We sell to people who keep fish, cage birds and backyard poultry, and many of them want to make small feed pellets from flour, meal and water. We need a hand-cranked feed pellet press that works at a table.

1. Pellets: 1 to 2 mm thick and no more than 5 mm long, ready for drying.
2. Capacity: it takes half a litre of damp mix at one filling, and puts it through within 5 minutes at 40 turns a minute.
3. Effort: no more than 50 N at the handle in steady work. Nothing may yield at 100 N against a blocked outlet.
4. Fixing: it holds to the edge of a wooden table 15 to 30 mm thick, rough or smooth, without tools, drilling or marks. It must not rock or shift at 100 N on the handle.
5. Room to work: the hand on the handle stays at least 50 mm clear of the table's edge. A tray 30 mm high must stand on the table under the outlet.
6. Storage: assembled, with the handle hanging down, it fits a shelf space 300 mm deep, 200 mm wide and 380 mm high.
7. Mass: no more than 1.4 kg, for our parcel rate.
8. Cleaning: whatever touches the mix comes apart by hand and is washed in warm water. It is kept in damp feed rooms and must not rust.
9. Life: the mix holds grit and crushed shell. Wearing parts should last five years of weekly use.
10. Volume and cost: 20,000 a year, at a factory cost of 14 euros or less.
11. Maker: a household metalware factory. Assembly is by hand at benches with small presses, and there is no welding. One set of tools must serve the whole yearly volume.

**Design reasoning**

## What the mix and the hand ask for

Stiff dough needs pressure to pass fine holes. I take 10 bar, an estimate still to be tested. The handle sees 50 N in work and 100 N against a blockage.

The largest rocking moment in cranking comes from 100 N sideways with the handle at the top. With the barrel's axis 94 mm above the table and a 183 mm crank, the rocking moment is 100 N x 277 mm = 27.7 N m.

## Choosing the layout

| Choice | Taken | Weighed against it | Why that loses |
|---|---|---|---|
| Pushing the mix | Screw in a barrel | Piston | Half a litre in a 54 mm cylinder needs 218 mm of stroke, and as much spindle again: 436 mm, over the shelf's 380. An 80 mm cylinder is short enough, but takes 5,000 N at 10 bar |
| Fixing | Screw clamp | Suction foot | It doesn't seal on rough wood |
| Body | Cast aluminium | Cast iron | 2.7 times as dense; the whole would pass 1.4 kg |
| Feed screw | Cast aluminium, about 75 cm3 and 0.20 kg | Zinc | About 0.50 kg, which brings the whole to 1.52 kg |
| Cutting | Knife turning with the screw | Hand-worked blade | One hand cranks and the other feeds |
| Crank radius | 183 mm | 250 mm | Less effort, but 40 % more bending at the hub, and a swing 344 mm above the table |

The barrel lies level, with the hopper above, the die in front and the crank behind. The column meets the table's edge, and the grip begins about 58 mm behind that edge.

## Squeezing without turning the dough

The flight is 43.8 mm across at the nose and 40.4 mm at the rear, about 0.5 mm clear of the bore. Both widen toward the die, so the screw comes out at the front for washing.

The lead falls from 28 to 16 mm while the root grows from 18 to 24 mm. The channel shrinks from about 21 to 9.7 cm3 a turn and compacts the mix. Six lengthwise grooves, 1.2 mm deep, keep the dough from turning with the screw.

If the screw carries rather less than half its last channel, output is about 4 cm3 a turn. At 40 turns a minute, half a litre takes 500 / 160 = 3.1 minutes. The ideal torque is 1 MPa x 4 cm3 / 2π = 0.6 N m. The hand gives 50 N x 0.183 m = 9.2 N m, and the rest is there for friction.

## Where the thrust goes

Pressure pushes the die forward onto the ring and the screw back onto an acetal bush, so the barrel carries tension between them. On the flight's full circle less the stud, 10 bar gives about 1,450 N. Over the bush flange's 610 mm2 that is 2.4 MPa.

The die is also the screw's front bearing. A steel stud pressed into the screw turns in it, which saves a separate support in the dough's path.

## Making 180 strands into pellets

The die has 180 holes of 1.5 mm, or 318 mm2. At 4 cm3 a turn each strand grows 12.6 mm, and four knife arms cut it to about 3.1 mm.

A spring presses the knife on the die with (23.5 - 14.5) mm x 4.9 N/mm = 44 N. It takes up wear and lets the knife lift over a hard grain. Knife, spring, washer and wing nut all turn together, so nothing rubs the nut loose.

## Holding to the table

The jaw is 69 mm wide. Beside the screw it reaches 31 mm to each side, so at 1,200 N of clamping it resists 1,200 N x 31 mm = 37 N m of rocking, against 27.7. The M10 screw needs about 0.2 x 1,200 N x 10 mm = 2.4 N m, an easy turn on a 77 mm T-bar. A soft cover and a swivelling plastic pad protect the wood.

## Pieces, materials and processes

At 20,000 a year, permanent moulds and headed steel pay. The cost aim decides several shapes: one casting for barrel, column and jaw; a crank socket cast to size, so nothing is broached; and headed pins in place of turned ones.

| Pieces | Material | Process | What it asks of the shape |
|---|---|---|---|
| Body, ring, crank | Aluminium A380 | Die cast; seats and ring threads turned, boss tapped, crank eye drilled | Draft, even walls, blends |
| Feed screw | Aluminium A356-T6 | Gravity cast, turned, hexagon milled | Sloping flanks, stock on the rim |
| Stud | Stainless 420 | Cold headed, thread and knurl rolled, journal hardened | Small upsets |
| Die plate | Stainless 420 | Blanked, drilled, hardened, ground | Sound webs between holes |
| Knife | Stainless 420 | Investment cast, hardened, ground | Stock on the lands |
| Spring | Stainless 304 | Coiled | Closed ends |
| Clamp screw, T-bar, grip axle, thumb screw bolt | Steel C10C, nickel plated | Cold headed | Small heads, rolled grooves |
| Swivel washer | Steel DC01, zinc plated | Blanked | 3 mm, to stay flat |
| Hopper, chute, grip, paddle, pad | PP | Moulded | Thin walls, shallow snaps |
| Jaw cover | TPE | Moulded | Lips that strip off the core |
| Bush | Acetal | Moulded | Draft in the bore |

The M6 washer, the M6 wing nut and the DIN 6799 E-clip are bought in stainless steel.

## Putting it together at a bench

1. Press the bush into the body and fit the jaw cover.
2. Pass the T-bar through the clamp screw and pinch its end. Run the screw up through the boss, then add swivel washer, E-clip and pad.
3. Press the stud into the feed screw, and slide both in from the front.
4. Fit die, ring, knife, spring, washer and wing nut.
5. Put the axle through the grip, press it into the crank and rivet it.
6. Fit the crank, thumb screw, chute and hopper.

Press fits, snaps, hand-turned threads, a pinched bar end and one rivet do the joining.

## Check against the brief

| Need | Verdict |
|---|---|
| 1. Pellets | Thickness is set by 1.5 mm holes; swelling, and the length of about 3.1 mm, to be tested |
| 2. Capacity | Met: about 0.6 litre to the rim. Time, about 3 minutes, to be tested |
| 3. Effort | 50 N to be tested with real mix. At 100 N the crank's root bends at about 53 MPa against a yield of 160, and the screw's tail shears at about 40 MPa against about 95. Without friction, a blocked die could see 18.3 N m x 2π / 9.7 cm3 = 119 bar; die, ring and bush have to be worked out for that. Pressure behind a blocked die to be tested |
| 4. Fixing | Thickness met: 5 to 40 mm. Rocking under cranking loads met at 1,200 N of clamping. Missed for 100 N pushed along the grip at the top: 27.7 N m against 1,200 N x 18.5 mm = 22.2, so the jaw must reach over 23 mm ahead of the screw, or the clamping pass 1,500 N. Along the grip with the crank level, 100 N twists the press by 18.3 N m; the jaw's hold against that has to be worked out. Slip, marking and hard overtightening to be tested |
| 5. Room | Met: 58 mm to the hand against 50, 39 mm under the chute against 30 |
| 6. Storage | Met: 256 x 151 mm in 300 x 200, and 329 mm high in 380 with the clamp screw right down |
| 7. Mass | Met: 1.22 kg of 1.4 |
| 8. Cleaning | Met for dismantling if the crank comes free of its taper: ring, wing nut and thumb screw turn by hand. Rust on the plated steel parts to be tested; any that rusts must become stainless |
| 9. Life | To be tested; die and knife are hardened, but the aluminium screw and barrel also meet the grit. If 5 x 52 = 260 gritty fillings wear them out, the screw needs a hard coat and the barrel a liner |
| 10. Volume and cost | Tools suit 20,000 a year. Not costed, so 14 euros isn't shown and needs a full costing before release; the single body casting, cast socket, headed pins and bought hardware serve the aim |
| 11. Maker | Met: hand presses, no welding, one set of tools planned |

Trade-offs, and what they leave open:

- **Column.** Hard overtightening can pull 3,250 N, and on a greased thread 3,250 N x 0.20 / 0.15 = 4,300 N. With one narrow rib, 19 mm deep in all, the column would see about 285 MPa at that pull against a yield of 160, and a bent clamp can drop the press. So three ribs run from the screw boss round the knee to above the jaw, and the column is 23 mm deep. Its section has about 369 mm2 and 16,700 mm4. The pull bends it with 4,300 N x 34.9 mm x 13.1 mm / 16,700 mm4 = 118 MPa; less 12 MPa of tension, the ribs see 106. I estimate about 100 MPa in the arm and 110 inside the knee, so all three stay under the 130 I allow. The 3 mm corner under the jaw may peak near 150 MPa, so the first castings should also be overtightened as a test. The ribs cost about 40 g and leave 20 mm to the crank.
- **Crank root.** Repeated full-load blockages could tire it where the casting is porous; steady work halves the stress. Its fatigue life is still to be worked out, with the porosity found, and the root thickened if it falls short.
- **Castings.** Porosity is likeliest where the jaw meets the column, and the feed screw's thick thrust collar depends on good feeding. The first castings should be sectioned at both places.
- **Crank socket.** One cast at its tightest may seat about 1 mm short of the shoulder. The thumb screw still has 12 mm of thread. The 2 degree taper may then stick; if a hand can't free it, the socket must be widened.
- **Chute.** It slopes only 20 degrees to leave room for the tray, so sticky pellets may need a push. Fingers that give it can meet the turning knife, as a feeding hand can meet the screw. Keeping hands clear of both is missed so far. Before release the press must get a plastic pusher long enough to keep the hand out of chute and hopper, with a collar that stops it short of the screw and a moulded warning to clear the chute only while the crank stands still. Its length and the cost of one more mould have to be worked out.

The model doesn't have the pusher yet.

design.py (build123d, millimetres) builds the pieces and their assembly, and ends with product, the parts list, where each made piece names the folder of its shop programs. Its other words: bodies: what moves as one, the first standing still; joins: how the copies of a body hold; joints: a tree, each at 0 in the pose drawn; flexible: thin and springy; stops: copies that meet at the end of a range; springs: their two ends; order: each copy with the way it comes from, and how far; show: about six seconds of the product at work; stands: false if it is held, hung or bolted down; mounted: what a wall, door or bench holds; set: formed after fitting; comes_out: pulls right out; yearly: how many are made in a year; spec: the ratings, loads, sizes and flows of such a product. Part 1 of 2:

FILE: design.py
"""Hand-cranked feed pellet extruder with a table clamp.

Stations (_X) run along the barrel from the ring's face toward the crank; levels (_Z) are taken from the barrel's axis.
"""
from functools import cache
from math import cos, hypot, radians, sin, tan

from build123d import *


AXIS_Z = 196  # barrel axis above the lowest point of the grip
DRAFT = 1.5

# Barrel
MOUTH_X, COLLAR_X, BARREL_X, BARREL_END_X, REAR_X = 4.8, 18.5, 21, 120.5, 131
BARREL_R, BARREL_END_R, REAR_BOSS_R = 26.2, 25.2, 16
RING_THREAD, RING_PITCH, PILOT_D, PILOT_X = 62, 3, 58.2, 7.4  # M62 x 3 behind a plain pilot that starts the ring square
MOUTH_R, BORE_X, FLOOR_X, BORE_R, BORE_END_R = 24, 12, 119.5, 22.4, 20.7  # a coned mouth leads the screw in
GROOVES, GROOVE_H, GROOVE_D = 6, 1.2, 3.5  # they keep the paste from turning with the screw
SEAT_D, KEY_W = 54.2, 6.4  # recess and key slot for the die
THRUST_X, THRUST_D = 120, 35  # spot face for the bush
# Throat sections: level, front, back, half width, corner radius
THROAT = [(-5, 56, 107, 23.5, 6), (42, 48.5, 113.5, 41.5, 9), (57, 48.5, 113.5, 41.5, 9)]
THROAT_ROOM = [(5, 59, 104, 19.8, 3), (43, 52.5, 109.5, 37.5, 6), (58, 51.5, 110.5, 38.5, 6)]
# Column and clamp frame
COLUMN_X, COLUMN_BACK_X, COLUMN_W = 90, 101, 25
WEB_X, WEB_T, GUSSET_R, FLARE_Z, FLARE_R = 78.5, 5, 17, -19, 12
JAW_Z, JAW_T = -85.5, 7
JAW_NOSE_X, JAW_TIP_X, JAW_HALF, JAW_R = 46.5, 56.5, 38, 5
JAW_ROOT_R = 3  # blend under the jaw
FLUTE_Z, FLUTE_END_X, FLUTE_AT, FLUTE_W, FLUTE_FLOOR, KNEE_R = -27, 73, 5.4, 4.8, 5.5, 8
SPINE_X, SPINE_Z, SPINE_R = 113, -159.5, 12  # three ribs behind the column and under the arm
ARM_Z, ARM_T, CLAMP_X, BOSS_Z = -141.5, 11.5, 65, -160
CLAMP_THREAD, CLAMP_PITCH, CLAMP_SINK = 10, 1.5, 11.5
COVER_T, COVER_FLOOR, COVER_LIP, COVER_LIP_T = 2.5, 1.5, 1.2, 1

# Ring and die
RING_L, RING_R, RING_FLANGE, RING_OPENING = 18.5, 33.8, 4, 51
RELIEF_D, RELIEF_W = 62.4, 5  # thread relief
LUGS, LUG_D, LUG_AT = 6, 6.5, 34.2
DIE_D, DIE_T, DIE_BORE = 54, 4.8, 9  # rim and thickness of a size 5 mincer plate
TAB_W, TAB_R = 6, 29
HOLE_D, HOLE_CIRCLES = 1.5, [(21.5, 48), (19, 42), (16.5, 36), (14, 30), (11.5, 24)]  # radius, count
DIE_BACK_X = RING_FLANGE + DIE_T

# Stud, knife, spring and nut
STUD_TIP_X, SQUARE_X = -29.5, -4
STUD_THREAD, STUD_SQUARE, SQUARE_CORNER, STUD_JOURNAL = 6, 6.2, 0.6, 8.85
STUD_COLLAR_D, STUD_COLLAR_T = 13, 3
ANCHOR_BORE, ANCHOR_PRESS, ANCHOR_L, ANCHOR_DRILL = 8.5, 0.06, 23, 26  # knurled, and pressed into the feed screw
END_FLOAT = 0.6  # the paste pushes screw and stud this far back, onto the bush
JOURNAL_X = RING_FLANGE - END_FLOAT  # so the journal always fills the die's bore
KNIFE_ARMS, KNIFE_T, KNIFE_HUB_D, KNIFE_SQUARE, KNIFE_TURN = 4, 5, 17, 6.5, 30
KNIFE_LAND, KNIFE_RELIEF = 1.5, 1.3  # only a land behind each edge bears on the die
# Knife arm sections: radius, back, cutting edge, top of the bevel, height
KNIFE_ARM = [(5, -3.5, 5, 0.8, 4.8), (15, -3, 5.2, 0.8, 4.5), (24.5, -1.2, 1.8, 0, 2.8)]
SPRING_D, SPRING_WIRE, SPRING_COILS, SPRING_L, SPRING_FREE = 12.5, 1.4, 5, 14.5, 23.5
WASHER_BORE, WASHER_D, WASHER_T = 6.4, 14, 1.2
NUT_SPAN, NUT_H, NUT_SEAT_D, NUT_NOSE_D, NUT_DEEP, NUT_WING, NUT_TURN = 27, 13.5, 11, 9, 4.5, 2.5, 0
SPRING_X = RING_FLANGE - KNIFE_T
WASHER_X = SPRING_X - SPRING_L
NUT_X = WASHER_X - WASHER_T

# Feed screw and its bush
BUSH_BORE, BUSH_D, BUSH_L, BUSH_FLANGE_D, BUSH_FLANGE_T, BUSH_LEAD = 16.2, 20, 13, 34, 2.5, 1.5
BUSH_PRESS = 0.1  # oversize for an H7 seat; the bore closes by as much
NOSE_X, SHOULDER_X = DIE_BACK_X + STUD_COLLAR_T, THRUST_X - BUSH_FLANGE_T - END_FLOAT
HUB_X, TAIL_X = 132, 150
ROOT_R, ROOT_END_R, CREST_W, FLIGHT_GAP = 12, 9, 3, 0.5
FLIGHT_R, FLIGHT_END_R, FLIGHT_L = BORE_R - FLIGHT_GAP, BORE_END_R - FLIGHT_GAP, SHOULDER_X - NOSE_X
LEAD, LEAD_END, TURNS, FLANK, FOOT_R = 16, 28, 4.75, 23, 2.5
THRUST_RIM, THRUST_CONE = 2, 3  # the root flares into a collar as wide as the bush's flange
JOURNAL_D, TAIL_AF, TAIL_CHAMFER = 15.9, 13.9, 1.5  # the tail's hexagon, across flats at the shoulder
DRIVE_TAPER = 2  # degrees a side, on the tail and in the crank's socket, which is cast to size
TAIL_THREAD, TAIL_TAP, TAIL_DRILL = 6, 16, 20

# Crank, grip and thumb screw
CRANK_R, HUB_D, HUB_L, CRANK_BLEND = 183, 29, 20, 1.8
SOCKET, SOCKET_CORNER = 14, 0.5  # hexagon socket, across flats at its mouth
EYE_D, EYE_L = 18, 13
EYE_BORE, EYE_SEAT_D, EYE_SEAT_L = 7, 9, 8  # the axle's full shank is knurled and pressed into the seat
CRANK_W, CRANK_END_W, CRANK_T = 16.5, 9, 6.5
CRANK_DRAFT = 5, 4  # mean lean of the arm's sides, toward its front and its back
RIDGE_H = 2.5  # the arm's back is a ridge with 45 degree flanks
# Rib sections: radius from the hub, width, height, radius at the tip and at the foot
CRANK_RIB = [(0, 5.5, 4.5, 1.5, 2.5), (148, 4, 0.2, 0.1, 0.1)]
CRANK_FLUTE = [(0, 5.5, 4.2, 2.4, 1.5), (160, 2, 0.2, 0.1, 0.1)]  # it cores the ridge out behind the rib
GRIP_L, GRIP_D, GRIP_END_D, GRIP_EDGE_R = 77, 17.5, 26, 1.5
GRIP_WALL, GRIP_BORE, GRIP_NOSE, GRIP_SEAT = 3, 9.4, 7, 66
AXLE_D, AXLE_HEAD_D, AXLE_HEAD_T, GRIP_PLAY = EYE_SEAT_D + 0.06, 18.5, 5, 1
AXLE_NECK_D, RIVET_D, RIVET_H, RIVET_HOLLOW = 6.9, 8.6, 1.8, 4
PADDLE_FLANGE_D, PADDLE_FLANGE_T, PADDLE_L, PADDLE_W, PADDLE_END_W, PADDLE_T = 26, 3.5, 22.5, 24, 39, 6
BOLT_L, BOLT_COLLAR_D, BOLT_COLLAR_T, BOLT_PROUD = 16, 19, 2.2, 0.3  # the steel collar bears on the hub
BOLT_HEAD_D, BOLT_HEAD_H, BOLT_GROOVE_D, BOLT_GROOVE = 10, 8, 8.8, (3, 4.5)  # knurled, inside the paddle
CRANK_X = HUB_X + HUB_L / 2
BOLT_X = HUB_X + HUB_L
EYE_BACK_X = CRANK_X + EYE_L / 2

# Clamp screw, bar and pad
CLAMP_END_Z, CLAMP_L, CLAMP_HEAD_D, CLAMP_HEAD_L, BAR_AT, BAR_HOLE = -191, 72, 12.5, 16, 7.5, 5.2
CLAMP_HEAD = [(CLAMP_HEAD_D / 2 - 1.2, 0), (CLAMP_HEAD_D / 2, CLAMP_HEAD_L / 2), (CLAMP_HEAD_D / 2 - 1.2, CLAMP_HEAD_L)]
PIN_D, PIN_L, CLIP_AT = 6, 5.2, 3.3  # the swivel washer turns on this pin, under an E-clip
CLIP_BORE, CLIP_D, CLIP_T, CLIP_GROOVE_W = 5, 11, 0.7, 0.75  # DIN 6799 size 5
SWIVEL_BORE, SWIVEL_D, SWIVEL_T = 6.4, 30, 3
PAD_D, PAD_T, PAD_FLOOR, PAD_BEAD = 34, 7.5, 3.5, 0.5
BAR_D, BAR_L, BAR_HEAD_D, BAR_HEAD_L, BAR_FLAT_L, BAR_FLAT_W, BAR_FLAT_T = 5, 77, 7.5, 5.5, 7, 6.6, 3.2
BAR_HEAD = [(BAR_D / 2, BAR_L - BAR_HEAD_L), (BAR_HEAD_D / 2, BAR_L - BAR_HEAD_L / 2), (BAR_D / 2 - 1, BAR_L)]
SWIVEL_Z = CLAMP_END_Z + CLAMP_L

# Hopper sections: level, front, back, half width, front and back corner radius
HOPPER = [(37, 46.5, 115.5, 43.7, 11, 11), (61, 46.2, 115.8, 44, 11, 11),
          (109, -12, 116.5, 75, 64, 14), (116, -12.5, 117, 75.5, 64, 14)]
HOPPER_LEDGE = [(56, 51, 111, 39, 6.5, 6.5), (58.5, 50.5, 111.5, 39.5, 7, 7)]  # it lies on the throat's rim
HOPPER_ROOM = [(61.5, 48.5, 113.8, 42, 10, 9), (110, -10, 114.5, 73, 62, 12), (116, -10.5, 115, 73.5, 62, 12)]
HOPPER_PLAY, CRUSH_R, CRUSH_PITCH, CRUSH_GRIP = 0.15, 1, 24, 0.25
HOPPER_KEY_W, HOPPER_KEY_H, HOPPER_KEY_PLAY = 1.6, 1.2, 0.4  # a rib in one wall keeps the overhang away from the crank

# Chute
CHUTE_T, CHUTE_R, CHUTE_STEP_X, CHUTE_END_X, CHUTE_SLOPE = 1.6, 40.5, 23.5, 54.5, 20
EAR_Z, CHUTE_RIM_Z, CHUTE_TIP, CHUTE_GRIP = 10.5, -8, (-21.5, -60), 0.5  # the saddle is moulded smaller than the barrel
BARB_X, BARB_END_X, BARB_Z, BARB_H, BARB_PLAY = 28, 50, 3, 1.2, 0.15  # inside each ear, in a notch of the barrel
BARB_HOLD, BARB_RAMP = 20, 60  # its lower and upper flank, in degrees from level
NOTCH_DROP = 1  # the notch reaches this much lower, as spreading the saddle draws the barbs down round the barrel

ALONG_X, AGAINST_X = Rot(0, 90, 0), Rot(0, -90, 0)
ON_BASE = (Align.CENTER, Align.CENTER, Align.MIN)


def taper(length, degrees=DRAFT):
    return length * tan(radians(degrees))


def turned(points, axis=Axis.Z):
    """The solid of a half section: (r, z) about Z, or (x, r) about X."""
    with BuildPart() as part:
        with BuildSketch(Plane.XZ):
            Polygon(*points, align=None)
        revolve(axis=axis)
    return part.part


def lofted(sections, ruled=True):
    with BuildPart() as part:
        loft(sections, ruled=ruled)
    return part.part


def barrel_r(x):
    return BARREL_R + (BARREL_END_R - BARREL_R) * (x - BARREL_X) / (BARREL_END_X - BARREL_X)


def throat_section(z, front, back, half, radius, grow=0):
    """The ends lean away from the parting plane, y = 0."""
    lean = taper(half, 1)
    with BuildSketch(Plane.XY.offset(z)) as section:
        Polygon((front - grow, 0), (front - grow + lean, -half - grow), (back + grow - lean, -half - grow),
                (back + grow, 0), (back + grow - lean, half + grow), (front - grow + lean, half + grow), align=None)
        fillet([v for v in section.vertices() if abs(v.Y) > 1], radius + grow)
    return section.sketch


def tray_section(z, front, back, half, front_r, back_r=None):
    with BuildSketch(Plane.XY.offset(z)) as section:
        Polygon((front, -half), (back, -half), (back, half), (front, half), align=None)
        corners = section.vertices().group_by(Axis.X)
        fillet(corners[0], front_r)
        fillet(section.vertices().group_by(Axis.X)[-1], back_r or front_r)
    return section.sketch


def jaw_plan():
    with BuildSketch() as plan:
        root = COLUMN_W / 2 - 1
        Polygon((JAW_NOSE_X, 0), (JAW_TIP_X, -JAW_HALF), (COLUMN_X + 1, -root), (COLUMN_X + 1, root), (JAW_TIP_X, JAW_HALF), align=None)
        fillet(plan.vertices().group_by(Axis.X)[1], JAW_R)
    return plan.sketch


def jaw_plate():
    """The upper jaw thins toward its tips, for draft."""
    with BuildPart() as jaw:
        with BuildSketch(Plane.YZ):
            top, under = JAW_Z - taper(JAW_HALF, 1), JAW_Z - JAW_T + taper(JAW_HALF, 1)
            Polygon((0, JAW_Z), (-JAW_HALF, top), (-JAW_HALF, under), (0, JAW_Z - JAW_T), (JAW_HALF, under), (JAW_HALF, top), align=None)
        extrude(amount=COLUMN_BACK_X)
        extrude(Pos(0, 0, JAW_Z) * jaw_plan(), amount=2 * JAW_T, both=True, mode=Mode.INTERSECT)
    return jaw.part


def near(shapes, *point):
    return ShapeList(shapes).sort_by_distance((*point, 0)[:3])[0]


def clamp_frame():
    """Back of the column, lower arm and screw boss, on the -y side of the parting."""
    flare = COLUMN_BACK_X + FLARE_R + 1
    with BuildPart() as frame:
        with BuildSketch(Plane.XZ) as side:
            Polygon((COLUMN_X, 0), (COLUMN_X, ARM_Z), (CLAMP_X - COLUMN_W, ARM_Z), (CLAMP_X - COLUMN_W, ARM_Z - ARM_T),
                    (COLUMN_BACK_X, ARM_Z - ARM_T), (COLUMN_BACK_X, FLARE_Z), (flare, FLARE_Z), (flare, 0), align=None)
            fillet(near(side.vertices(), COLUMN_BACK_X, FLARE_Z), FLARE_R)
            fillet(near(side.vertices(), COLUMN_BACK_X, ARM_Z - ARM_T), 18)
            fillet(near(side.vertices(), COLUMN_X, ARM_Z), 7.5)  # it ends just clear of the lowered pad
        extrude(amount=COLUMN_W / 2 + 1)
        draft(frame.faces() - frame.faces().filter_by(Plane.XZ), Plane.XZ, DRAFT)
        with BuildSketch(Plane.XY.offset(BOSS_Z)), Locations((CLAMP_X + COLUMN_W, 0)):
            SlotCenterToCenter(2 * COLUMN_W, COLUMN_W)
        extrude(amount=-BOSS_Z, mode=Mode.INTERSECT)
        fillet([near(frame.edges(), x, -COLUMN_W / 2, JAW_Z) for x in (COLUMN_X, COLUMN_BACK_X)], 1)
        with Locations((CLAMP_X, 0, BOSS_Z)):
            Cylinder(COLUMN_W / 2, ARM_Z - BOSS_Z - 2, rotation=(0, 0, 180), align=ON_BASE)
        split(bisect_by=Plane.XY.offset(BOSS_Z).rotated((-0.7, 0, 0)))
        fillet(frame.edges().filter_by(GeomType.ELLIPSE).filter_by_position(Axis.Z, BOSS_Z - 1, BOSS_Z + 1), 1)
    return frame.part


def spine():
    """Its three ribs carry the clamp's bending from the boss round the knee to above the jaw."""
    x, z = COLUMN_X + 2, ARM_Z - 2
    with BuildPart() as rib:
        with BuildSketch(Plane.XZ) as side:
            Polygon((x, FLUTE_Z), (SPINE_X, JAW_Z + 5), (SPINE_X, SPINE_Z), (CLAMP_X, SPINE_Z), (CLAMP_X, z), (x, z), align=None)
            fillet([near(side.vertices(), SPINE_X, level) for level in (JAW_Z, SPINE_Z)], SPINE_R)
        extrude(amount=COLUMN_W / 2 - 0.5, both=True)
    return rib.part


def flutes():
    """They part the spine into three ribs, give it draft and keep the walls even."""
    x, z, deep = COLUMN_X + FLUTE_FLOOR, ARM_Z - FLUTE_FLOOR, 24
    with BuildPart() as pair:
        with BuildLine(Plane.XZ) as floor:
            FilletPolyline((x, 0), (x, z), (CLAMP_X, z), radius=KNEE_R)
        with BuildSketch() as section:
            with Locations((x, -FLUTE_AT), (x, FLUTE_AT)):
                Trapezoid(FLUTE_W + 2 * taper(deep, 2), deep, 88, rotation=90, align=(Align.CENTER, Align.MAX))
            fillet(section.vertices().group_by(Axis.X)[0], 1)
        sweep(path=floor.line)
        with BuildSketch(Plane.XZ):  # drafted ends
            Polygon((x - 1, FLUTE_Z), (x + deep + 1, FLUTE_Z + 1), (x + deep + 1, z - deep - 1), (FLUTE_END_X - 1, z - deep - 1),
                    (FLUTE_END_X, z + 1), align=None)
        extrude(amount=COLUMN_W, both=True, mode=Mode.INTERSECT)
    return pair.part


def column_web():
    with BuildPart() as web:
        with BuildSketch(Plane.XZ) as side:
            foot, toe = JAW_Z - 1.5, WEB_X - GUSSET_R - 1
            Polygon((toe, 0), (toe, FLARE_Z), (WEB_X, FLARE_Z), (WEB_X, foot), (toe, foot), (toe, foot - 3),
                    (COLUMN_X + 3, foot - 3), (COLUMN_X + 3, 0), align=None)
            fillet(near(side.vertices(), WEB_X, foot), GUSSET_R)
            fillet(near(side.vertices(), WEB_X, FLARE_Z), FLARE_R + 1)
        extrude(amount=WEB_T / 2, both=True)
        fillet([near(web.edges(), WEB_X, y, JAW_Z / 2) for y in (-WEB_T, WEB_T)], 2)
    return web.part


def collar(stock=0):
    pilot, crest = PILOT_D / 2, RING_THREAD / 2
    return turned([(MOUTH_X, 0), (MOUTH_X, pilot + stock), (PILOT_X - stock, pilot + stock), (PILOT_X + crest - pilot - stock, crest + stock),
                   (COLLAR_X - stock, crest + stock), (BARREL_X, BARREL_R), (BARREL_X, 0)], Axis.X)


@cache
def body_outside():
    with BuildPart() as body:
        add(turned([(BARREL_X, 0), (BARREL_X, BARREL_R), (BARREL_END_X, BARREL_END_R), (BARREL_END_X, 0)], Axis.X))
        loft([throat_section(*row) for row in THROAT], ruled=True)
        add([clamp_frame(), column_web(), jaw_plate()])
        split(bisect_by=Plane.XZ)
        middles = [(e, e @ 0.5) for e in body.edges() if (e @ 0.5).Y < -0.1 and BARREL_X + 1 < (e @ 0.5).X < FLOOR_X]
        on_barrel = [e for e, p in middles if abs(hypot(p.Y, p.Z) - barrel_r(p.X)) < 0.01]
        on_jaw = [e for e, p in middles if abs(p.Z - JAW_Z) < 0.5 and p.X > CLAMP_X and p.Y > -10]
        fillet([*on_barrel, *on_jaw, near(body.edges(), COLUMN_X, -WEB_T / 2, JAW_Z / 2)], 3)
        fillet(near(body.edges(), COLUMN_X, -COLUMN_W / 4, JAW_Z - JAW_T), JAW_ROOT_R)
        mirror(about=Plane.XZ)
        add(spine())
        add(collar())
        fillet(body.edges().filter_by(GeomType.CIRCLE).filter_by_position(Axis.X, BARREL_X - 0.1, BARREL_X + 0.1), 1.5)
        with BuildSketch(Plane.XZ) as rear:  # rounded end and bearing boss
            with BuildLine():
                end = TangentArc((BARREL_END_X, BARREL_END_R), (BARREL_END_X + 4, BARREL_END_R - 3.5), tangent=(1, 0))
                Polyline(end @ 1, (BARREL_END_X + 5, REAR_BOSS_R + 1), (REAR_X, REAR_BOSS_R), (REAR_X, 0), (BARREL_END_X, 0), end @ 0)
            make_face()
            fillet(near(rear.vertices(), BARREL_END_X + 5, REAR_BOSS_R + 1), 1.5)
        revolve(axis=Axis.X)
    return body.part


@cache
def barrel_room():
    """The tapered bore lies close round the flight, with narrow lengthwise grooves."""
    with BuildPart() as room:
        for x, r in ((BORE_X - 2, BORE_R), (FLOOR_X, BORE_END_R)):
            with BuildSketch(Plane.YZ.offset(x)) as section:
                Circle(r)
                with PolarLocations(r + GROOVE_H - GROOVE_D / 2, GROOVES, 30):
                    Circle(GROOVE_D / 2)
                fillet([v for v in section.vertices() if abs(v.Y) > 1], 1)
        loft()
        fillet(room.faces().sort_by(Axis.X)[-1].edges(), 0.8)
        add(turned([(MOUTH_X, 0), (MOUTH_X, MOUTH_R + 0.3), (DIE_BACK_X + 1, MOUTH_R), (BORE_X + 1, BORE_R - 0.5), (BORE_X + 1, 0)], Axis.X))
    return room.part


def throat_room():
    return lofted([tray_section(*row) for row in THROAT_ROOM])


def key_slot():
    with BuildPart() as slot:
        with BuildSketch(Plane.YZ.offset(DIE_BACK_X + 0.5)):
            with Locations((0, RING_THREAD / 2 - 2)):
                Rectangle(KEY_W, 8)
        extrude(amount=-DIE_T, taper=-3)
    return slot.part


def barbs(start, end, play=0, drop=0):
    """The catches inside the chute's ears; with play and drop, their notches in the barrel."""
    reach = BARB_H + CHUTE_T / 2
    with BuildPart() as pair:
        for x in (start - play, end + play):
            y, low = barrel_r(x) - CHUTE_GRIP - BARB_H - play, BARB_Z - play - drop - taper(x - BARB_X, 0.5)
            out, top = reach + 2 * play, BARB_Z + 0.5 + play
            with BuildSketch(Plane.YZ.offset(x)):
                Polygon((y, low), (y + out, low - taper(out, BARB_HOLD)), (y + out - 0.6, top + taper(out - 0.6, BARB_RAMP)), (y, top), align=None)
        loft()
        mirror(about=Plane.XZ)
    return pair.part


def hopper_key(play=0):
    """The rib in the hopper's collar; with play, its groove in the throat."""
    z, front, back, half, _ = THROAT[-1]
    with BuildPart() as key:
        for level, slim in ((HOPPER[0][0], taper(z - HOPPER[0][0], 0.6)), (z, 0)):
            with BuildSketch(Plane.XY.offset(level)), Locations(((front + back) / 2, half - HOPPER_KEY_H - play + slim)):
                Trapezoid(HOPPER_KEY_W + 2 * (play - slim) + 1, 2.5, 80, rotation=180, align=(Align.CENTER, Align.MAX))
        loft()
    return key.part

def catches():
    return [barbs(BARB_X, BARB_END_X, BARB_PLAY, NOTCH_DROP), hopper_key(HOPPER_KEY_PLAY)]

def make_body():
    with BuildPart() as body:
        add(body_outside())
        add([barrel_room(), throat_room(), key_slot(), flutes(), *catches()], mode=Mode.SUBTRACT)
        for x, d, length in ((0, SEAT_D, DIE_BACK_X), (FLOOR_X - 1, THRUST_D, THRUST_X - FLOOR_X + 1), (THRUST_X, BUSH_D, BUSH_L)):
            with Locations(Plane.YZ.offset(x)):
                Cylinder(d / 2, length, align=ON_BASE, mode=Mode.SUBTRACT)
        with Locations((CLAMP_X, 0, BOSS_Z)):
            Cylinder(CLAMP_THREAD / 2, ARM_Z - BOSS_Z + 1, align=ON_BASE, mode=Mode.SUBTRACT)
            Cone(CLAMP_SINK / 2, CLAMP_THREAD / 2, (CLAMP_SINK - CLAMP_THREAD) / 2, align=ON_BASE, mode=Mode.SUBTRACT)
    return body.part


def make_bush():
    """The flange seats on z = 0 and takes the screw's thrust."""
    with BuildPart() as bush:
        with Locations((0, 0, BUSH_FLANGE_T - BUSH_L)):
            Cylinder((BUSH_D + BUSH_PRESS) / 2, BUSH_L, align=ON_BASE)
        chamfer(bush.edges().sort_by(Axis.Z)[0], 0.5, 2.8, reference=bush.faces().sort_by(Axis.Z)[0])
        Cylinder(BUSH_FLANGE_D / 2, BUSH_FLANGE_T, align=ON_BASE)
        with Locations((0, 0, BUSH_FLANGE_T - BUSH_L)):
            Cone(BUSH_BORE / 2, BUSH_BORE / 2 + taper(BUSH_L, 0.55), BUSH_L, align=ON_BASE, mode=Mode.SUBTRACT)
        chamfer(bush.edges().group_by(Axis.Z)[-1].sort_by(SortBy.RADIUS)[0], BUSH_LEAD)
    return bush.part


def flight_z(turns):
    return 2 + turns * (LEAD + (LEAD_END - LEAD) * turns / TURNS / 2)


def root_r(z):
    return ROOT_R + (ROOT_END_R - ROOT_R) * z / FLIGHT_L


def flight_section(turns):
    """Through the axis; the rounded feet run out just under the root."""
    z, crest = flight_z(turns), FLIGHT_R + (FLIGHT_END_R - FLIGHT_R) * turns / TURNS
    foot = CREST_W / 2 + taper(crest - root_r(z), FLANK)
    tip, toe = CREST_W / 2 - taper(1.4, FLANK), foot + FOOT_R
    front, back = ([(crest + 1.4, z + way * tip), (root_r(z + way * foot) - 0.15, z + way * foot),
                    (root_r(z + way * toe) - 0.15, z + way * toe), (root_r(z) - 2, z + way * toe)] for way in (-1, 1))
    with BuildSketch(Plane.XZ.rotated((0, 0, 45 - 360 * turns))) as section:
        Polygon(*back, *front[::-1], align=None)
        fillet([near(section.vertices(), *side[1]) for side in (front, back)], FOOT_R)
    return section.sketch


def screw_flight(outline):
    """Root, thrust collar and left-hand flight within a turned outline; z = 0 is the nose, and the lead shortens toward it."""
    rim, r = FLIGHT_L - THRUST_RIM, BUSH_FLANGE_D / 2
    neck, sections = rim - THRUST_CONE, [flight_section(k / 12) for k in range(round(TURNS * 12) + 1)]
    with BuildPart() as screw:
        add(turned([(0, -LEAD), (root_r(-LEAD), -LEAD), (root_r(neck), neck), (r, rim), (r, rim + LEAD), (0, rim + LEAD)]))
        add([lofted(sections[k:k + 13], ruled=False) for k in range(0, len(sections), 12)])  # turn by turn
        add(turned(outline), mode=Mode.INTERSECT)
    return screw.part


def blind_hole(d, depth, drill_d, drill_depth):
    """The room of a tapped or reamed hole with a 60 degree centre, from z = 0 to +z."""
    r = drill_d / 2
    return turned([(0, 0), (d / 2 + 0.5, 0), (d / 2, taper(0.5, 60)), (d / 2, depth), (r, depth), (r, drill_depth), (0, drill_depth + taper(r, 20))])


def tail_r(z):
    """The turned corners of the hexagon, z behind its shoulder; they taper with the flats."""
    return JOURNAL_D / 2 - taper(z, DRIVE_TAPER) / cos(radians(30))


def make_feed_screw():
    hub, end, land = HUB_X - NOSE_X, TAIL_X - NOSE_X, TAIL_X - HUB_X - TAIL_CHAMFER
    with BuildPart() as tail:
        for z in (hub, end):
            with BuildSketch(Plane.XY.offset(z)):
                RegularPolygon(TAIL_AF / 2 - taper(z - hub, DRIVE_TAPER), 6, major_radius=False)
        loft()
        add(turned([(0, hub), (tail_r(0), hub), (tail_r(land), hub + land), (tail_r(land) - TAIL_CHAMFER, end), (0, end)]), mode=Mode.INTERSECT)
    with BuildPart() as screw:
        add([screw_flight([(0, 0), (FLIGHT_R, 0), (FLIGHT_END_R, FLIGHT_L), (0, FLIGHT_L)]), tail.part])
        with Locations((0, 0, FLIGHT_L)):
            Cylinder(JOURNAL_D / 2, HUB_X - SHOULDER_X, align=ON_BASE)
        add(blind_hole(ANCHOR_BORE, ANCHOR_L + 1, ANCHOR_BORE - 0.2, ANCHOR_DRILL), mode=Mode.SUBTRACT)
        add(Pos(0, 0, end) * Rot(180, 0, 0) * blind_hole(TAIL_THREAD, TAIL_TAP, TAIL_THREAD - 1, TAIL_DRILL), mode=Mode.SUBTRACT)
    return screw.part


def groove(r, d, start, end):
    """Points (r, z) of a ring groove of diameter d in a shank of radius r."""
    return [(r, start), (d / 2, start), (d / 2, end), (r, end)]


def make_stud():
    """z is the station along the barrel."""
    tip, anchor, end = STUD_THREAD / 2, (ANCHOR_BORE + ANCHOR_PRESS) / 2, NOSE_X + ANCHOR_L
    with BuildPart() as stud:
        add(turned([(0, STUD_TIP_X), (tip - 0.6, STUD_TIP_X), (tip, STUD_TIP_X + 0.6), (tip, JOURNAL_X), (STUD_JOURNAL / 2, JOURNAL_X),
                    (STUD_JOURNAL / 2, DIE_BACK_X), (STUD_COLLAR_D / 2, DIE_BACK_X), (STUD_COLLAR_D / 2, NOSE_X),
                    (anchor, NOSE_X), (anchor, end - 0.8), (anchor - 0.8, end), (0, end)]))
        with BuildSketch(Plane.XY.offset(SQUARE_X)):
            RectangleRounded(STUD_SQUARE, STUD_SQUARE, SQUARE_CORNER)
        extrude(amount=JOURNAL_X - SQUARE_X)
    return stud.part


def die_outline():
    """The tab points to -x."""
    with BuildSketch() as outline:
        Circle(DIE_D / 2)
        Rectangle(TAB_R, TAB_W, align=(Align.MAX, Align.CENTER))
        fillet(outline.vertices().group_by(Axis.X)[0], 1)
    return outline.sketch


def make_die():
    with BuildPart() as die:
        extrude(die_outline(), amount=DIE_T)
        with BuildSketch():
            Circle(DIE_BORE / 2)
            for radius, count in HOLE_CIRCLES:
                with PolarLocations(radius, count):
                    Circle(HOLE_D / 2)
        extrude(amount=DIE_T, mode=Mode.SUBTRACT)
    return die.part


@cache
def ring_outside():
    with BuildPart() as ring:
        with BuildSketch() as face:
            Circle(RING_R)
            with PolarLocations(LUG_AT, LUGS, 30):
                Circle(LUG_D / 2)
            fillet([v for v in face.vertices() if abs(v.Y) > 1], 1.5)
        extrude(amount=RING_L)
        draft(ring.faces().filter_by(GeomType.CYLINDER), Plane.XY, -DRAFT)
        fillet(ring.edges().group_by(Axis.Z)[0], 1)
    return ring.part


def make_ring():
    with BuildPart() as ring:
        add(ring_outside())
        r, relief = RING_OPENING / 2, RING_FLANGE + RELIEF_W
        add(turned([(0, 0), (r + 0.6, 0), (r + 0.2, 0.4), (r, RING_FLANGE), (RELIEF_D / 2, RING_FLANGE), (RELIEF_D / 2, relief),
                    (RING_THREAD / 2, relief), (RING_THREAD / 2, RING_L), (0, RING_L)]), mode=Mode.SUBTRACT)
    return ring.part


def knife_relief():
    """The room under the hub and behind each land, which lets the fresh strands pass."""
    with BuildPart() as wedge:
        for radius, back, edge, *_ in KNIFE_ARM:
            heel = edge - KNIFE_LAND
            with BuildSketch(Plane.YZ.offset(radius)):
                Polygon((heel, -1), (heel, 0), (back - 0.5, KNIFE_RELIEF), (back - 0.5, -1), align=None)
        loft()
    with BuildPart() as relief:
        Cylinder(KNIFE_HUB_D / 2 + 0.7, 2 * KNIFE_RELIEF + 0.4)
        with PolarLocations(0, KNIFE_ARMS):
            add(wedge.part)
    return relief.part


def knife_blank(stock=0):
    """The ground lands lie on z = 0, and the bevelled edges lead anticlockwise."""
    with BuildPart() as arm:
        for radius, back, edge, top, height in KNIFE_ARM:
            with BuildSketch(Plane.YZ.offset(radius)):
                nose = [(edge, -stock), (edge, 0)] if stock else [(edge, 0)]
                Polygon((back, -stock), *nose, (top, height), (back + 0.2, height), align=None)
        loft()
    with BuildPart() as knife:
        with Locations((0, 0, -stock)):
            Cone(KNIFE_HUB_D / 2 + 0.3, KNIFE_HUB_D / 2, KNIFE_T + stock, align=ON_BASE)
        with PolarLocations(0, KNIFE_ARMS):
            add(arm.part)
        with BuildSketch():
            RectangleRounded(KNIFE_SQUARE, KNIFE_SQUARE, SQUARE_CORNER)
        extrude(amount=KNIFE_T, both=True, mode=Mode.SUBTRACT)
    return knife.part


def make_knife():
    with BuildPart() as knife:
        add(knife_blank())
        add(knife_relief(), mode=Mode.SUBTRACT)
    return knife.part


def make_spring():
    """The coil's envelope, at its fitted length."""
    with BuildPart() as spring:
        Cylinder(SPRING_D / 2, SPRING_L, align=ON_BASE)
        Hole(SPRING_D / 2 - SPRING_WIRE)
    return spring.part


def make_washer(bore=WASHER_BORE, d=WASHER_D, t=WASHER_T):
    with BuildPart() as washer:
        Cylinder(d / 2, t, align=ON_BASE)
        Hole(bore / 2)
    return washer.part


def make_wing_nut():
    with BuildPart() as nut:
        with BuildSketch(Plane.XZ) as wings:
            Polygon((3.3, 0.7), (0.3 * NUT_SPAN, 1.1), (NUT_SPAN / 2, 0.6 * NUT_H), (NUT_SPAN / 2, NUT_H),
                    (0.34 * NUT_SPAN, NUT_H), (NUT_NOSE_D / 2, 4.3), (3.3, 4.3), align=None)
            fillet([v for v in wings.vertices() if v.Y > NUT_DEEP], 2)
            mirror(about=Plane.YZ)
        extrude(amount=NUT_WING / 2, both=True)
        fillet(nut.edges().group_by(Axis.Y)[0] + nut.edges().group_by(Axis.Y)[-1], 0.6)
        Cone(NUT_SEAT_D / 2, NUT_NOSE_D / 2, NUT_DEEP, align=ON_BASE)
        Hole(STUD_THREAD / 2)
    return nut.part


def ball(d, length):
    with BuildPart() as boss:
        Sphere(d / 2)
        Box(d + 1, d + 1, length, mode=Mode.INTERSECT)
    return boss.part


def rib_section(face, x, width, height, tip_r, foot_r):
    """The rib points to -z, and its rounded feet run out at the level of the face."""
    base = width / 2
    half = [(base + foot_r, face + 1), (base + foot_r, face), (base, face), (base - taper(height, 4), face - height)]
    with BuildSketch(Plane.YZ.offset(x)) as section:
        Polygon(*half, *[(-y, z) for y, z in half[::-1]], align=None)
        for (y, z), radius in ((half[2], foot_r), (half[3], tip_r)):
            fillet([near(section.vertices(), way * y, z) for way in (-1, 1)], radius)
    return section.sketch


def arm_section(x, width):
    """The sides are crowned, for draft from the parting."""
    t, edge = CRANK_T / 2, (width / 2, 0)
    front, back = (width / 2 - taper(t, degrees) for degrees in CRANK_DRAFT)
    with BuildSketch(Plane.YZ.offset(x)) as section:
        with BuildLine():
            low, high = TangentArc(edge, (front, -t), tangent=(0, -1)), TangentArc(edge, (back, t), tangent=(0, 1))
            Polyline(low @ 1, (0, -t), (0, t + RIDGE_H), (back - RIDGE_H, t + RIDGE_H), high @ 1)
        make_face()
        mirror(about=Plane.YZ)
        fillet([v for v in section.vertices() if abs(v.Y) > 1], 1)
    return section.sketch


@cache
def crank_outside():
    """The hub is at the origin, the arm lies along +x, and the die parts at z = 0."""
    t = CRANK_T / 2
    with BuildPart() as crank:
        loft([arm_section(0, CRANK_W), arm_section(CRANK_R, CRANK_END_W)])
        loft([rib_section(-t, *row) for row in CRANK_RIB])
        loft([rib_section(t + RIDGE_H, *row) for row in CRANK_FLUTE], mode=Mode.SUBTRACT)
        add([Rot(0, 0, 180) * ball(HUB_D, HUB_L), Pos(CRANK_R, 0, 0) * ball(EYE_D, EYE_L)])
        for start, end in ((HUB_D / 3, HUB_D), (CRANK_R - EYE_D, CRANK_R - EYE_D / 3)):
            fillet(crank.edges().filter_by(GeomType.BSPLINE).filter_by_position(Axis.X, start, end), CRANK_BLEND)
        rims = crank.edges().filter_by(GeomType.CIRCLE).filter_by(Plane.XY).group_by(Axis.Z)
        fillet([*rims[0], *rims[1], *rims[-1]], 2)  # the eye's back stays flat for the grip
    return crank.part


def crank_socket(length=HUB_L):
    with BuildPart() as socket:
        for z in (0, length):
            with BuildSketch(Plane.XY.offset(z - HUB_L / 2)) as section:
                RegularPolygon(SOCKET / 2 - taper(z, DRIVE_TAPER), 6, major_radius=False)
                fillet(section.vertices(), SOCKET_CORNER)
        loft()
    return socket.part


def eye_seat(neck, shank):
    """The cone that a drill leaves at the foot of the eye's seat, between two diameters; z = 0 is the eye's back."""
    return [(d / 2, -EYE_SEAT_L - taper((EYE_SEAT_D - d) / 2, 31)) for d in (neck, shank)]


def make_crank():
    with BuildPart() as crank:
        add(crank_outside())
        add(crank_socket(), mode=Mode.SUBTRACT)
        with Locations((CRANK_R, 0, EYE_L / 2)):
            add(turned([(0, -EYE_L), (EYE_BORE / 2, -EYE_L), *eye_seat(EYE_BORE, EYE_SEAT_D), (EYE_SEAT_D / 2, 0), (0, 0)]), mode=Mode.SUBTRACT)
    return crank.part


def grip_r(z):
    return (GRIP_D + (GRIP_END_D - GRIP_D) * z / GRIP_L) / 2


def grip_outside():
    with BuildPart() as grip:
        Cone(GRIP_D / 2, GRIP_END_D / 2, GRIP_L, align=ON_BASE)
        fillet(grip.edges().filter_by(GeomType.CIRCLE), GRIP_EDGE_R)
    return grip.part


def make_grip():
    """A plain sleeve: it runs on the axle's shank at its small end and on the head, which closes it, at the other."""
    bore, seat = GRIP_BORE / 2, AXLE_HEAD_D / 2 + 0.2
    with BuildPart() as grip:
        add(grip_outside())
        add(turned([(0, 0), (bore, 0), (bore + taper(GRIP_NOSE, 0.6), GRIP_NOSE), (grip_r(2 * GRIP_NOSE) - GRIP_WALL, 2 * GRIP_NOSE),
                    (seat - 1.2, GRIP_SEAT), (seat, GRIP_SEAT), (seat + taper(GRIP_L - GRIP_SEAT, 0.6), GRIP_L), (0, GRIP_L)]), mode=Mode.SUBTRACT)
    return grip.part


def axle_shank():
    """From the shoulder inside the eye to the head; z = 0 is the eye's back."""
    seat = GRIP_SEAT + GRIP_PLAY
    return [*eye_seat(AXLE_NECK_D, AXLE_D), (AXLE_D / 2, seat), (AXLE_HEAD_D / 2, seat),
            (AXLE_HEAD_D / 2, seat + AXLE_HEAD_T - 1), (AXLE_HEAD_D / 2 - 1, seat + AXLE_HEAD_T), (0, seat + AXLE_HEAD_T)]


def make_axle():
    end = -EYE_L - RIVET_H
    with BuildPart() as axle:  # the hollow end is rolled over the crank
        add(turned([(0, -EYE_L + 1), (RIVET_HOLLOW / 2, -EYE_L + 1), (RIVET_HOLLOW / 2, end), (RIVET_D / 2, end),
                    (RIVET_D / 2, -EYE_L), (AXLE_NECK_D / 2, -EYE_L), *axle_shank()]))
        fillet(axle.edges().group_by(Axis.Z)[0], 0.8)
    return axle.part


def make_bolt():
    """The thumb screw's steel core; z = 0 is the face of its collar."""
    r, collar, head = TAIL_THREAD / 2, BOLT_COLLAR_D / 2, BOLT_HEAD_D / 2
    return turned([(0, -BOLT_L), (r - 0.6, -BOLT_L), (r, 0.6 - BOLT_L), (r, -1.4), (r - 0.3, -1), (r - 0.3, 0), (collar, 0), (collar, BOLT_COLLAR_T),
                   (head, BOLT_COLLAR_T), *groove(head, BOLT_GROOVE_D, *BOLT_GROOVE), (head, BOLT_HEAD_H), (0, BOLT_HEAD_H)])


@cache
def paddle_outside():
    r, boss = PADDLE_FLANGE_D / 2, BOLT_HEAD_H
    with BuildPart() as paddle:
        with BuildSketch(Plane.XZ) as blade:
            with BuildLine():
                end = ThreePointArc((PADDLE_END_W / 2, PADDLE_L - 1.5), (0, PADDLE_L), (-PADDLE_END_W / 2, PADDLE_L - 1.5))
                Polyline(end @ 1, (-PADDLE_W / 2, 1), (PADDLE_W / 2, 1), end @ 0)
            make_face()
            fillet(blade.vertices().group_by(Axis.Y)[-1], 3)
        extrude(amount=PADDLE_T / 2, both=True)
        fillet(paddle.edges().group_by(Axis.Y)[0] + paddle.edges().group_by(Axis.Y)[-1], 1.5)
        with BuildSketch(Plane.XZ) as flange:
            Polygon((0, 0), (r, 0), (r, PADDLE_FLANGE_T), (8.5, PADDLE_FLANGE_T + 0.5), (7, boss + 1), (0, boss + 2), align=None)
            fillet([v for v in flange.vertices() if v.X > 1 and v.Y > 1], 1.2)
            chamfer(near(flange.vertices(), r, 0), 0.6)
        revolve(axis=Axis.Z)
    return paddle.part


def paddle_pocket():
    """The blade is cored from its end, clear of the bolt's head."""
    with BuildPart() as pocket:
        for z, w, t in ((PADDLE_FLANGE_T + 0.5, PADDLE_W - 2, PADDLE_T - 4), (PADDLE_L + 1, PADDLE_END_W - 6, PADDLE_T - 3.4)):
            with BuildSketch(Plane.XY.offset(z)):
                SlotOverall(w, t)
        loft()
        Cone(8, 7, BOLT_HEAD_H + 2.5, align=ON_BASE, mode=Mode.SUBTRACT)
    return pocket.part


def make_paddle():
    with BuildPart() as paddle:
        add(paddle_outside())
        add([Pos(0, 0, -BOLT_PROUD) * make_bolt(), paddle_pocket()], mode=Mode.SUBTRACT)
    return paddle.part


def make_swivel_washer():
    return make_washer(SWIVEL_BORE, SWIVEL_D, SWIVEL_T)


def bulged(foot, belly, top):
    """A head about Z, whose flank is an arc through three points (r, z)."""
    with BuildPart() as head:
        with BuildSketch(Plane.XZ):
            with BuildLine():
                ThreePointArc(foot, belly, top)
                Polyline(top, (0, top[1]), (0, foot[1]), foot)
            make_face()
        revolve(axis=Axis.Z)
    return head.part


def make_clamp_screw():
    """The rolled thread starts one pitch above the head."""
    r, start, pin, clip = CLAMP_THREAD / 2, CLAMP_HEAD_L + CLAMP_PITCH, PIN_D / 2, CLAMP_L + CLIP_AT
    with BuildPart() as screw:
        add(bulged(*CLAMP_HEAD))
        add(turned([(0, CLAMP_HEAD_L), (r - 0.5, CLAMP_HEAD_L), (r - 0.5, start), (r, start + 0.5), (r, CLAMP_L - 0.6), (r - 0.6, CLAMP_L),
                    (pin, CLAMP_L), *groove(pin, CLIP_BORE, clip, clip + CLIP_GROOVE_W), (pin, CLAMP_L + PIN_L), (0, CLAMP_L + PIN_L)]))
        with Locations(Plane.YZ.shift_origin((0, 0, BAR_AT))):
            Hole(BAR_HOLE / 2)
    return screw.part


def make_clip():
    with BuildPart() as clip:
        add(make_washer(CLIP_BORE, CLIP_D, CLIP_T))
        Box(CLIP_D, 0.82 * CLIP_BORE, CLIP_T, align=(Align.MIN, Align.CENTER, Align.MIN), mode=Mode.SUBTRACT)
    return clip.part


def make_bar():
    with BuildPart() as bar:
        add(bulged(*BAR_HEAD))
        with Locations((0, 0, BAR_FLAT_L)):
            Cylinder(BAR_D / 2, BAR_L - BAR_HEAD_L - BAR_FLAT_L, align=ON_BASE)
        for z in (0, BAR_FLAT_L - 1.5):  # pinched flat after fitting
            with BuildSketch(Plane.XY.offset(z)):
                SlotOverall(BAR_FLAT_W, BAR_FLAT_T)
        loft()
        with BuildSketch(Plane.XY.offset(BAR_FLAT_L - 1.5)):
            SlotOverall(BAR_FLAT_W, BAR_FLAT_T)
        with BuildSketch(Plane.XY.offset(BAR_FLAT_L)):
            Circle(BAR_D / 2)
        loft()
        fillet(bar.edges().group_by(Axis.Z)[0], 1)
    return bar.part

def pad_room():
    """z = 0 is the top of the swivel washer; a bead snaps under its rim."""
    r, rim, room, top = SWIVEL_D / 2 + 0.05, PAD_FLOOR - PAD_T, CLIP_D / 2 + 0.7, PIN_L - SWIVEL_T + 0.3
    return turned([(0, rim), (r, rim), (r - PAD_BEAD, rim + 0.6), (r - PAD_BEAD + 0.02, -SWIVEL_T - 0.3),
                   (r + taper(SWIVEL_T, 1), -SWIVEL_T + 0.05), (r, 0), (room, 0), (room - 0.2, top / 2), (PIN_D / 2 + 0.5, top), (0, top)])


def make_pad():
    with BuildPart() as pad:
        with Locations((0, 0, PAD_FLOOR - PAD_T)):
            Cone(PAD_D / 2, PAD_D / 2 - taper(PAD_T), PAD_T, align=ON_BASE)
        fillet(pad.edges().sort_by(Axis.Z)[-1], 1)
        add(pad_room(), mode=Mode.SUBTRACT)
    return pad.part

def cover_outside():
    with BuildPart() as cover:
        with BuildSketch(Plane.XY.offset(JAW_Z - JAW_T - COVER_FLOOR)):
            add(jaw_plan())
            offset(amount=COVER_T)
            with Locations((COLUMN_X - 1, 0)):
                Rectangle(COLUMN_W, 2 * JAW_HALF, align=(Align.MIN, Align.CENTER), mode=Mode.SUBTRACT)
        extrude(amount=COVER_FLOOR + JAW_T + COVER_LIP_T)
        draft(cover.faces() - cover.faces().filter_by(Plane.XY), Plane.XY.offset(JAW_Z - JAW_T), -DRAFT)
        fillet(cover.edges().group_by(Axis.Z)[0], 1)
    return cover.part


def make_jaw_cover():
    with BuildPart() as cover:
        add(cover_outside())
        add(jaw_plate(), mode=Mode.SUBTRACT)
        with BuildSketch(Plane.XY.offset(JAW_Z - JAW_T / 2)):  # lips stay along the two rear edges
            with Locations((-COVER_LIP, 0)):
                add(jaw_plan())
            add(jaw_plan(), mode=Mode.INTERSECT)
        extrude(amount=JAW_T, mode=Mode.SUBTRACT)
        with Locations((COLUMN_X, 0, JAW_Z)):  # open toward the column
            Box(10, COLUMN_W + 2, JAW_T, mode=Mode.SUBTRACT)
            Box(2 * JAW_ROOT_R + 1, COLUMN_W + 1, 3 * JAW_T, mode=Mode.SUBTRACT)
    return cover.part


def blended(rows, reach=3):
    """A loft through tray sections, straight between them and rounded over reach on each side of a bend."""
    def mix(a, b, t):
        return [u + (v - u) * t for u, v in zip(a, b)]

    with BuildPart() as form:
        start = rows[0]
        for before, bend, after in zip(rows, rows[1:], rows[2:]):
            low, high = (mix(bend, row, reach / abs(row[0] - bend[0])) for row in (before, after))
            loft([tray_section(*start), tray_section(*low)])
            loft([tray_section(*row) for row in (low, mix(mix(low, high, 0.5), bend, 0.5), high)])
            start = high
        loft([tray_section(*start), tray_section(*rows[-1])])
    return form.part


@cache
def hopper_outside():
    with BuildPart() as hopper:
        add(blended(HOPPER))
        fillet(hopper.edges().group_by(Axis.Z)[0], 1)
    return hopper.part


def hopper_room():
    with BuildPart() as room:
        add(blended(HOPPER_ROOM))
        loft([tray_section(*row) for row in (*HOPPER_LEDGE, HOPPER_ROOM[0])], ruled=True)
    return room.part


def hopper_socket():
    """The collar's inside; two crush ribs on each wall spring it out against the throat."""
    z, front, back, half, radius = THROAT[-1]
    low, sunk = HOPPER[0][0], CRUSH_R - CRUSH_GRIP
    across, along = 2 * (half + sunk), back - front + 2 * (sunk - taper(CRUSH_PITCH / 2, 1))
    with BuildPart() as socket:
        loft([throat_section(level, front, back, half, radius, HOPPER_PLAY + taper(z - level, 0.6)) for level in (low, z)])
        for pitches in ((CRUSH_PITCH, across), (along, CRUSH_PITCH)):
            with Locations(((front + back) / 2, 0, low)), GridLocations(*pitches, 2, 2):
                Cone(CRUSH_R - taper(z - low, 1), CRUSH_R, z - low, align=ON_BASE, mode=Mode.SUBTRACT)
        add(hopper_key(), mode=Mode.SUBTRACT)
    return socket.part


def make_hopper():
    with BuildPart() as hopper:
        add(hopper_outside())
        add([hopper_room(), hopper_socket()], mode=Mode.SUBTRACT)
    return hopper.part


def chute_form(wall):
    """Saddle, step and sloping trough as one solid: the inside for wall = 0, or the outside."""
    step, r, bend = CHUTE_STEP_X - CHUTE_T + wall, CHUTE_R - CHUTE_T + wall, CHUTE_STEP_X - 4.5
    saddle = [(x, barrel_r(x) - CHUTE_GRIP + wall) for x in (step, CHUTE_END_X)]
    with BuildPart() as form:
        with BuildSketch(Plane.XZ) as half:
            with BuildLine():
                corner = RadiusArc((bend, r), (step, r - step + bend), step - bend)
                Polyline(corner @ 1, *saddle, (CHUTE_END_X, 0), (bend, 0), corner @ 0)
            make_face()
            fillet(half.vertices().sort_by_distance((*saddle[0], 0))[0], 2.4 - wall)
        revolve(axis=Axis.X)
        with BuildSketch(Plane.YZ.offset(bend)):
            Circle(r)
        extrude(amount=50, dir=(-cos(radians(CHUTE_SLOPE)), 0, -sin(radians(CHUTE_SLOPE))))
    return form.part


def chute_side(back):
    """Side view of the rim, from the tip over the ears to x = back."""
    with BuildSketch(Plane.XZ) as side:
        ear = CHUTE_STEP_X + 2
        with BuildLine():
            rim = Spline(CHUTE_TIP, (-9, -26), (10, CHUTE_RIM_Z - 1), tangents=((0.25, 1), (1, 0.07)))
            Polyline(rim @ 1, (ear, CHUTE_RIM_Z), (ear, EAR_Z - 1.5), (back, EAR_Z), (back, -80), (CHUTE_TIP[0], -80), rim @ 0)
        make_face()
        fillet([v for v in side.vertices() if v.Y > 0], 7)
    return side.sketch


def make_chute():
    with BuildPart() as chute:
        add(chute_form(CHUTE_T))
        add(chute_form(0), mode=Mode.SUBTRACT)
        extrude(chute_side(CHUTE_END_X - 0.1), amount=2 * CHUTE_R, both=True, mode=Mode.INTERSECT)
        add(barbs(BARB_X, BARB_END_X))
    return chute.part


def at(x, z=0):
    return Pos(x, 0, AXIS_Z + z)


if __name__ == "__main__":
    assembly = Compound(children=[
        at(0) * make_body(),  # Body-1
        at(THRUST_X) * AGAINST_X * make_bush(),  # Bush-1
        at(NOSE_X) * ALONG_X * make_feed_screw(),  # Feed screw-1
        at(0) * ALONG_X * Rot(0, 0, KNIFE_TURN) * make_stud(),  # Stud-1
        at(RING_FLANGE) * ALONG_X * make_die(),  # Die plate-1
        at(0) * ALONG_X * make_ring(),  # Ring-1
        at(RING_FLANGE) * AGAINST_X * Rot(0, 0, -KNIFE_TURN) * make_knife(),  # Knife-1
        at(SPRING_X) * AGAINST_X * make_spring(),  # Knife spring-1
        at(WASHER_X) * AGAINST_X * make_washer(),  # Washer-1
        at(NUT_X) * AGAINST_X * Rot(0, 0, NUT_TURN) * make_wing_nut(),  # Wing nut-1
        at(CRANK_X) * ALONG_X * make_crank(),  # Crank-1
        at(BOLT_X + BOLT_PROUD) * ALONG_X * Rot(0, 0, 90) * make_paddle(),  # Thumb screw paddle-1
        at(BOLT_X) * ALONG_X * make_bolt(),  # Thumb screw bolt-1
        at(EYE_BACK_X, -CRANK_R) * ALONG_X * make_axle(),  # Grip axle-1
        at(EYE_BACK_X + GRIP_PLAY / 2, -CRANK_R) * ALONG_X * make_grip(),  # Grip-1
        at(CLAMP_X, CLAMP_END_Z) * make_clamp_screw(),  # Clamp screw-1
        at(CLAMP_X - BAR_L / 2 + 1, CLAMP_END_Z + BAR_AT) * ALONG_X * make_bar(),  # T-bar-1
        at(CLAMP_X, SWIVEL_Z) * make_swivel_washer(),  # Swivel washer-1
        at(CLAMP_X, SWIVEL_Z + CLIP_AT) * make_clip(),  # E-clip-1
        at(CLAMP_X, SWIVEL_Z + SWIVEL_T) * make_pad(),  # Pressure pad-1
        at(0) * make_jaw_cover(),  # Jaw cover-1
        at(0) * make_hopper(),  # Hopper-1
        at(0) * make_chute(),  # Chute-1
    ])

CAST = {"material": "aluminium A380", "finish": "polished aluminium"}
PLATED = {"material": "cold-heading steel C10C", "finish": "nickel"}
WHITE = {"material": "PP", "finish": "white plastic"}
STAINLESS = {"material": "stainless steel 304", "finish": "stainless steel"}
HARD = {"material": "stainless steel 420", "finish": "stainless steel"}
CLAMP_UP = BOSS_Z - CLAMP_END_Z - CLAMP_HEAD_L - CLAMP_PITCH  # to the end of the thread
CLAMP_DOWN = SWIVEL_Z + SWIVEL_T + PAD_FLOOR - PAD_T - ARM_Z  # until the pad lies on the arm
BAR_TRAVEL = [-28, 24.5]  # from its head to its pinched end


def thread(male, d, pitch, start, end):
    return {"male": male, "d": d, "pitch": pitch, "from": start, "to": end}


product = {
    "name": "Hand-cranked feed pellet extruder",
    "yearly": 20000,
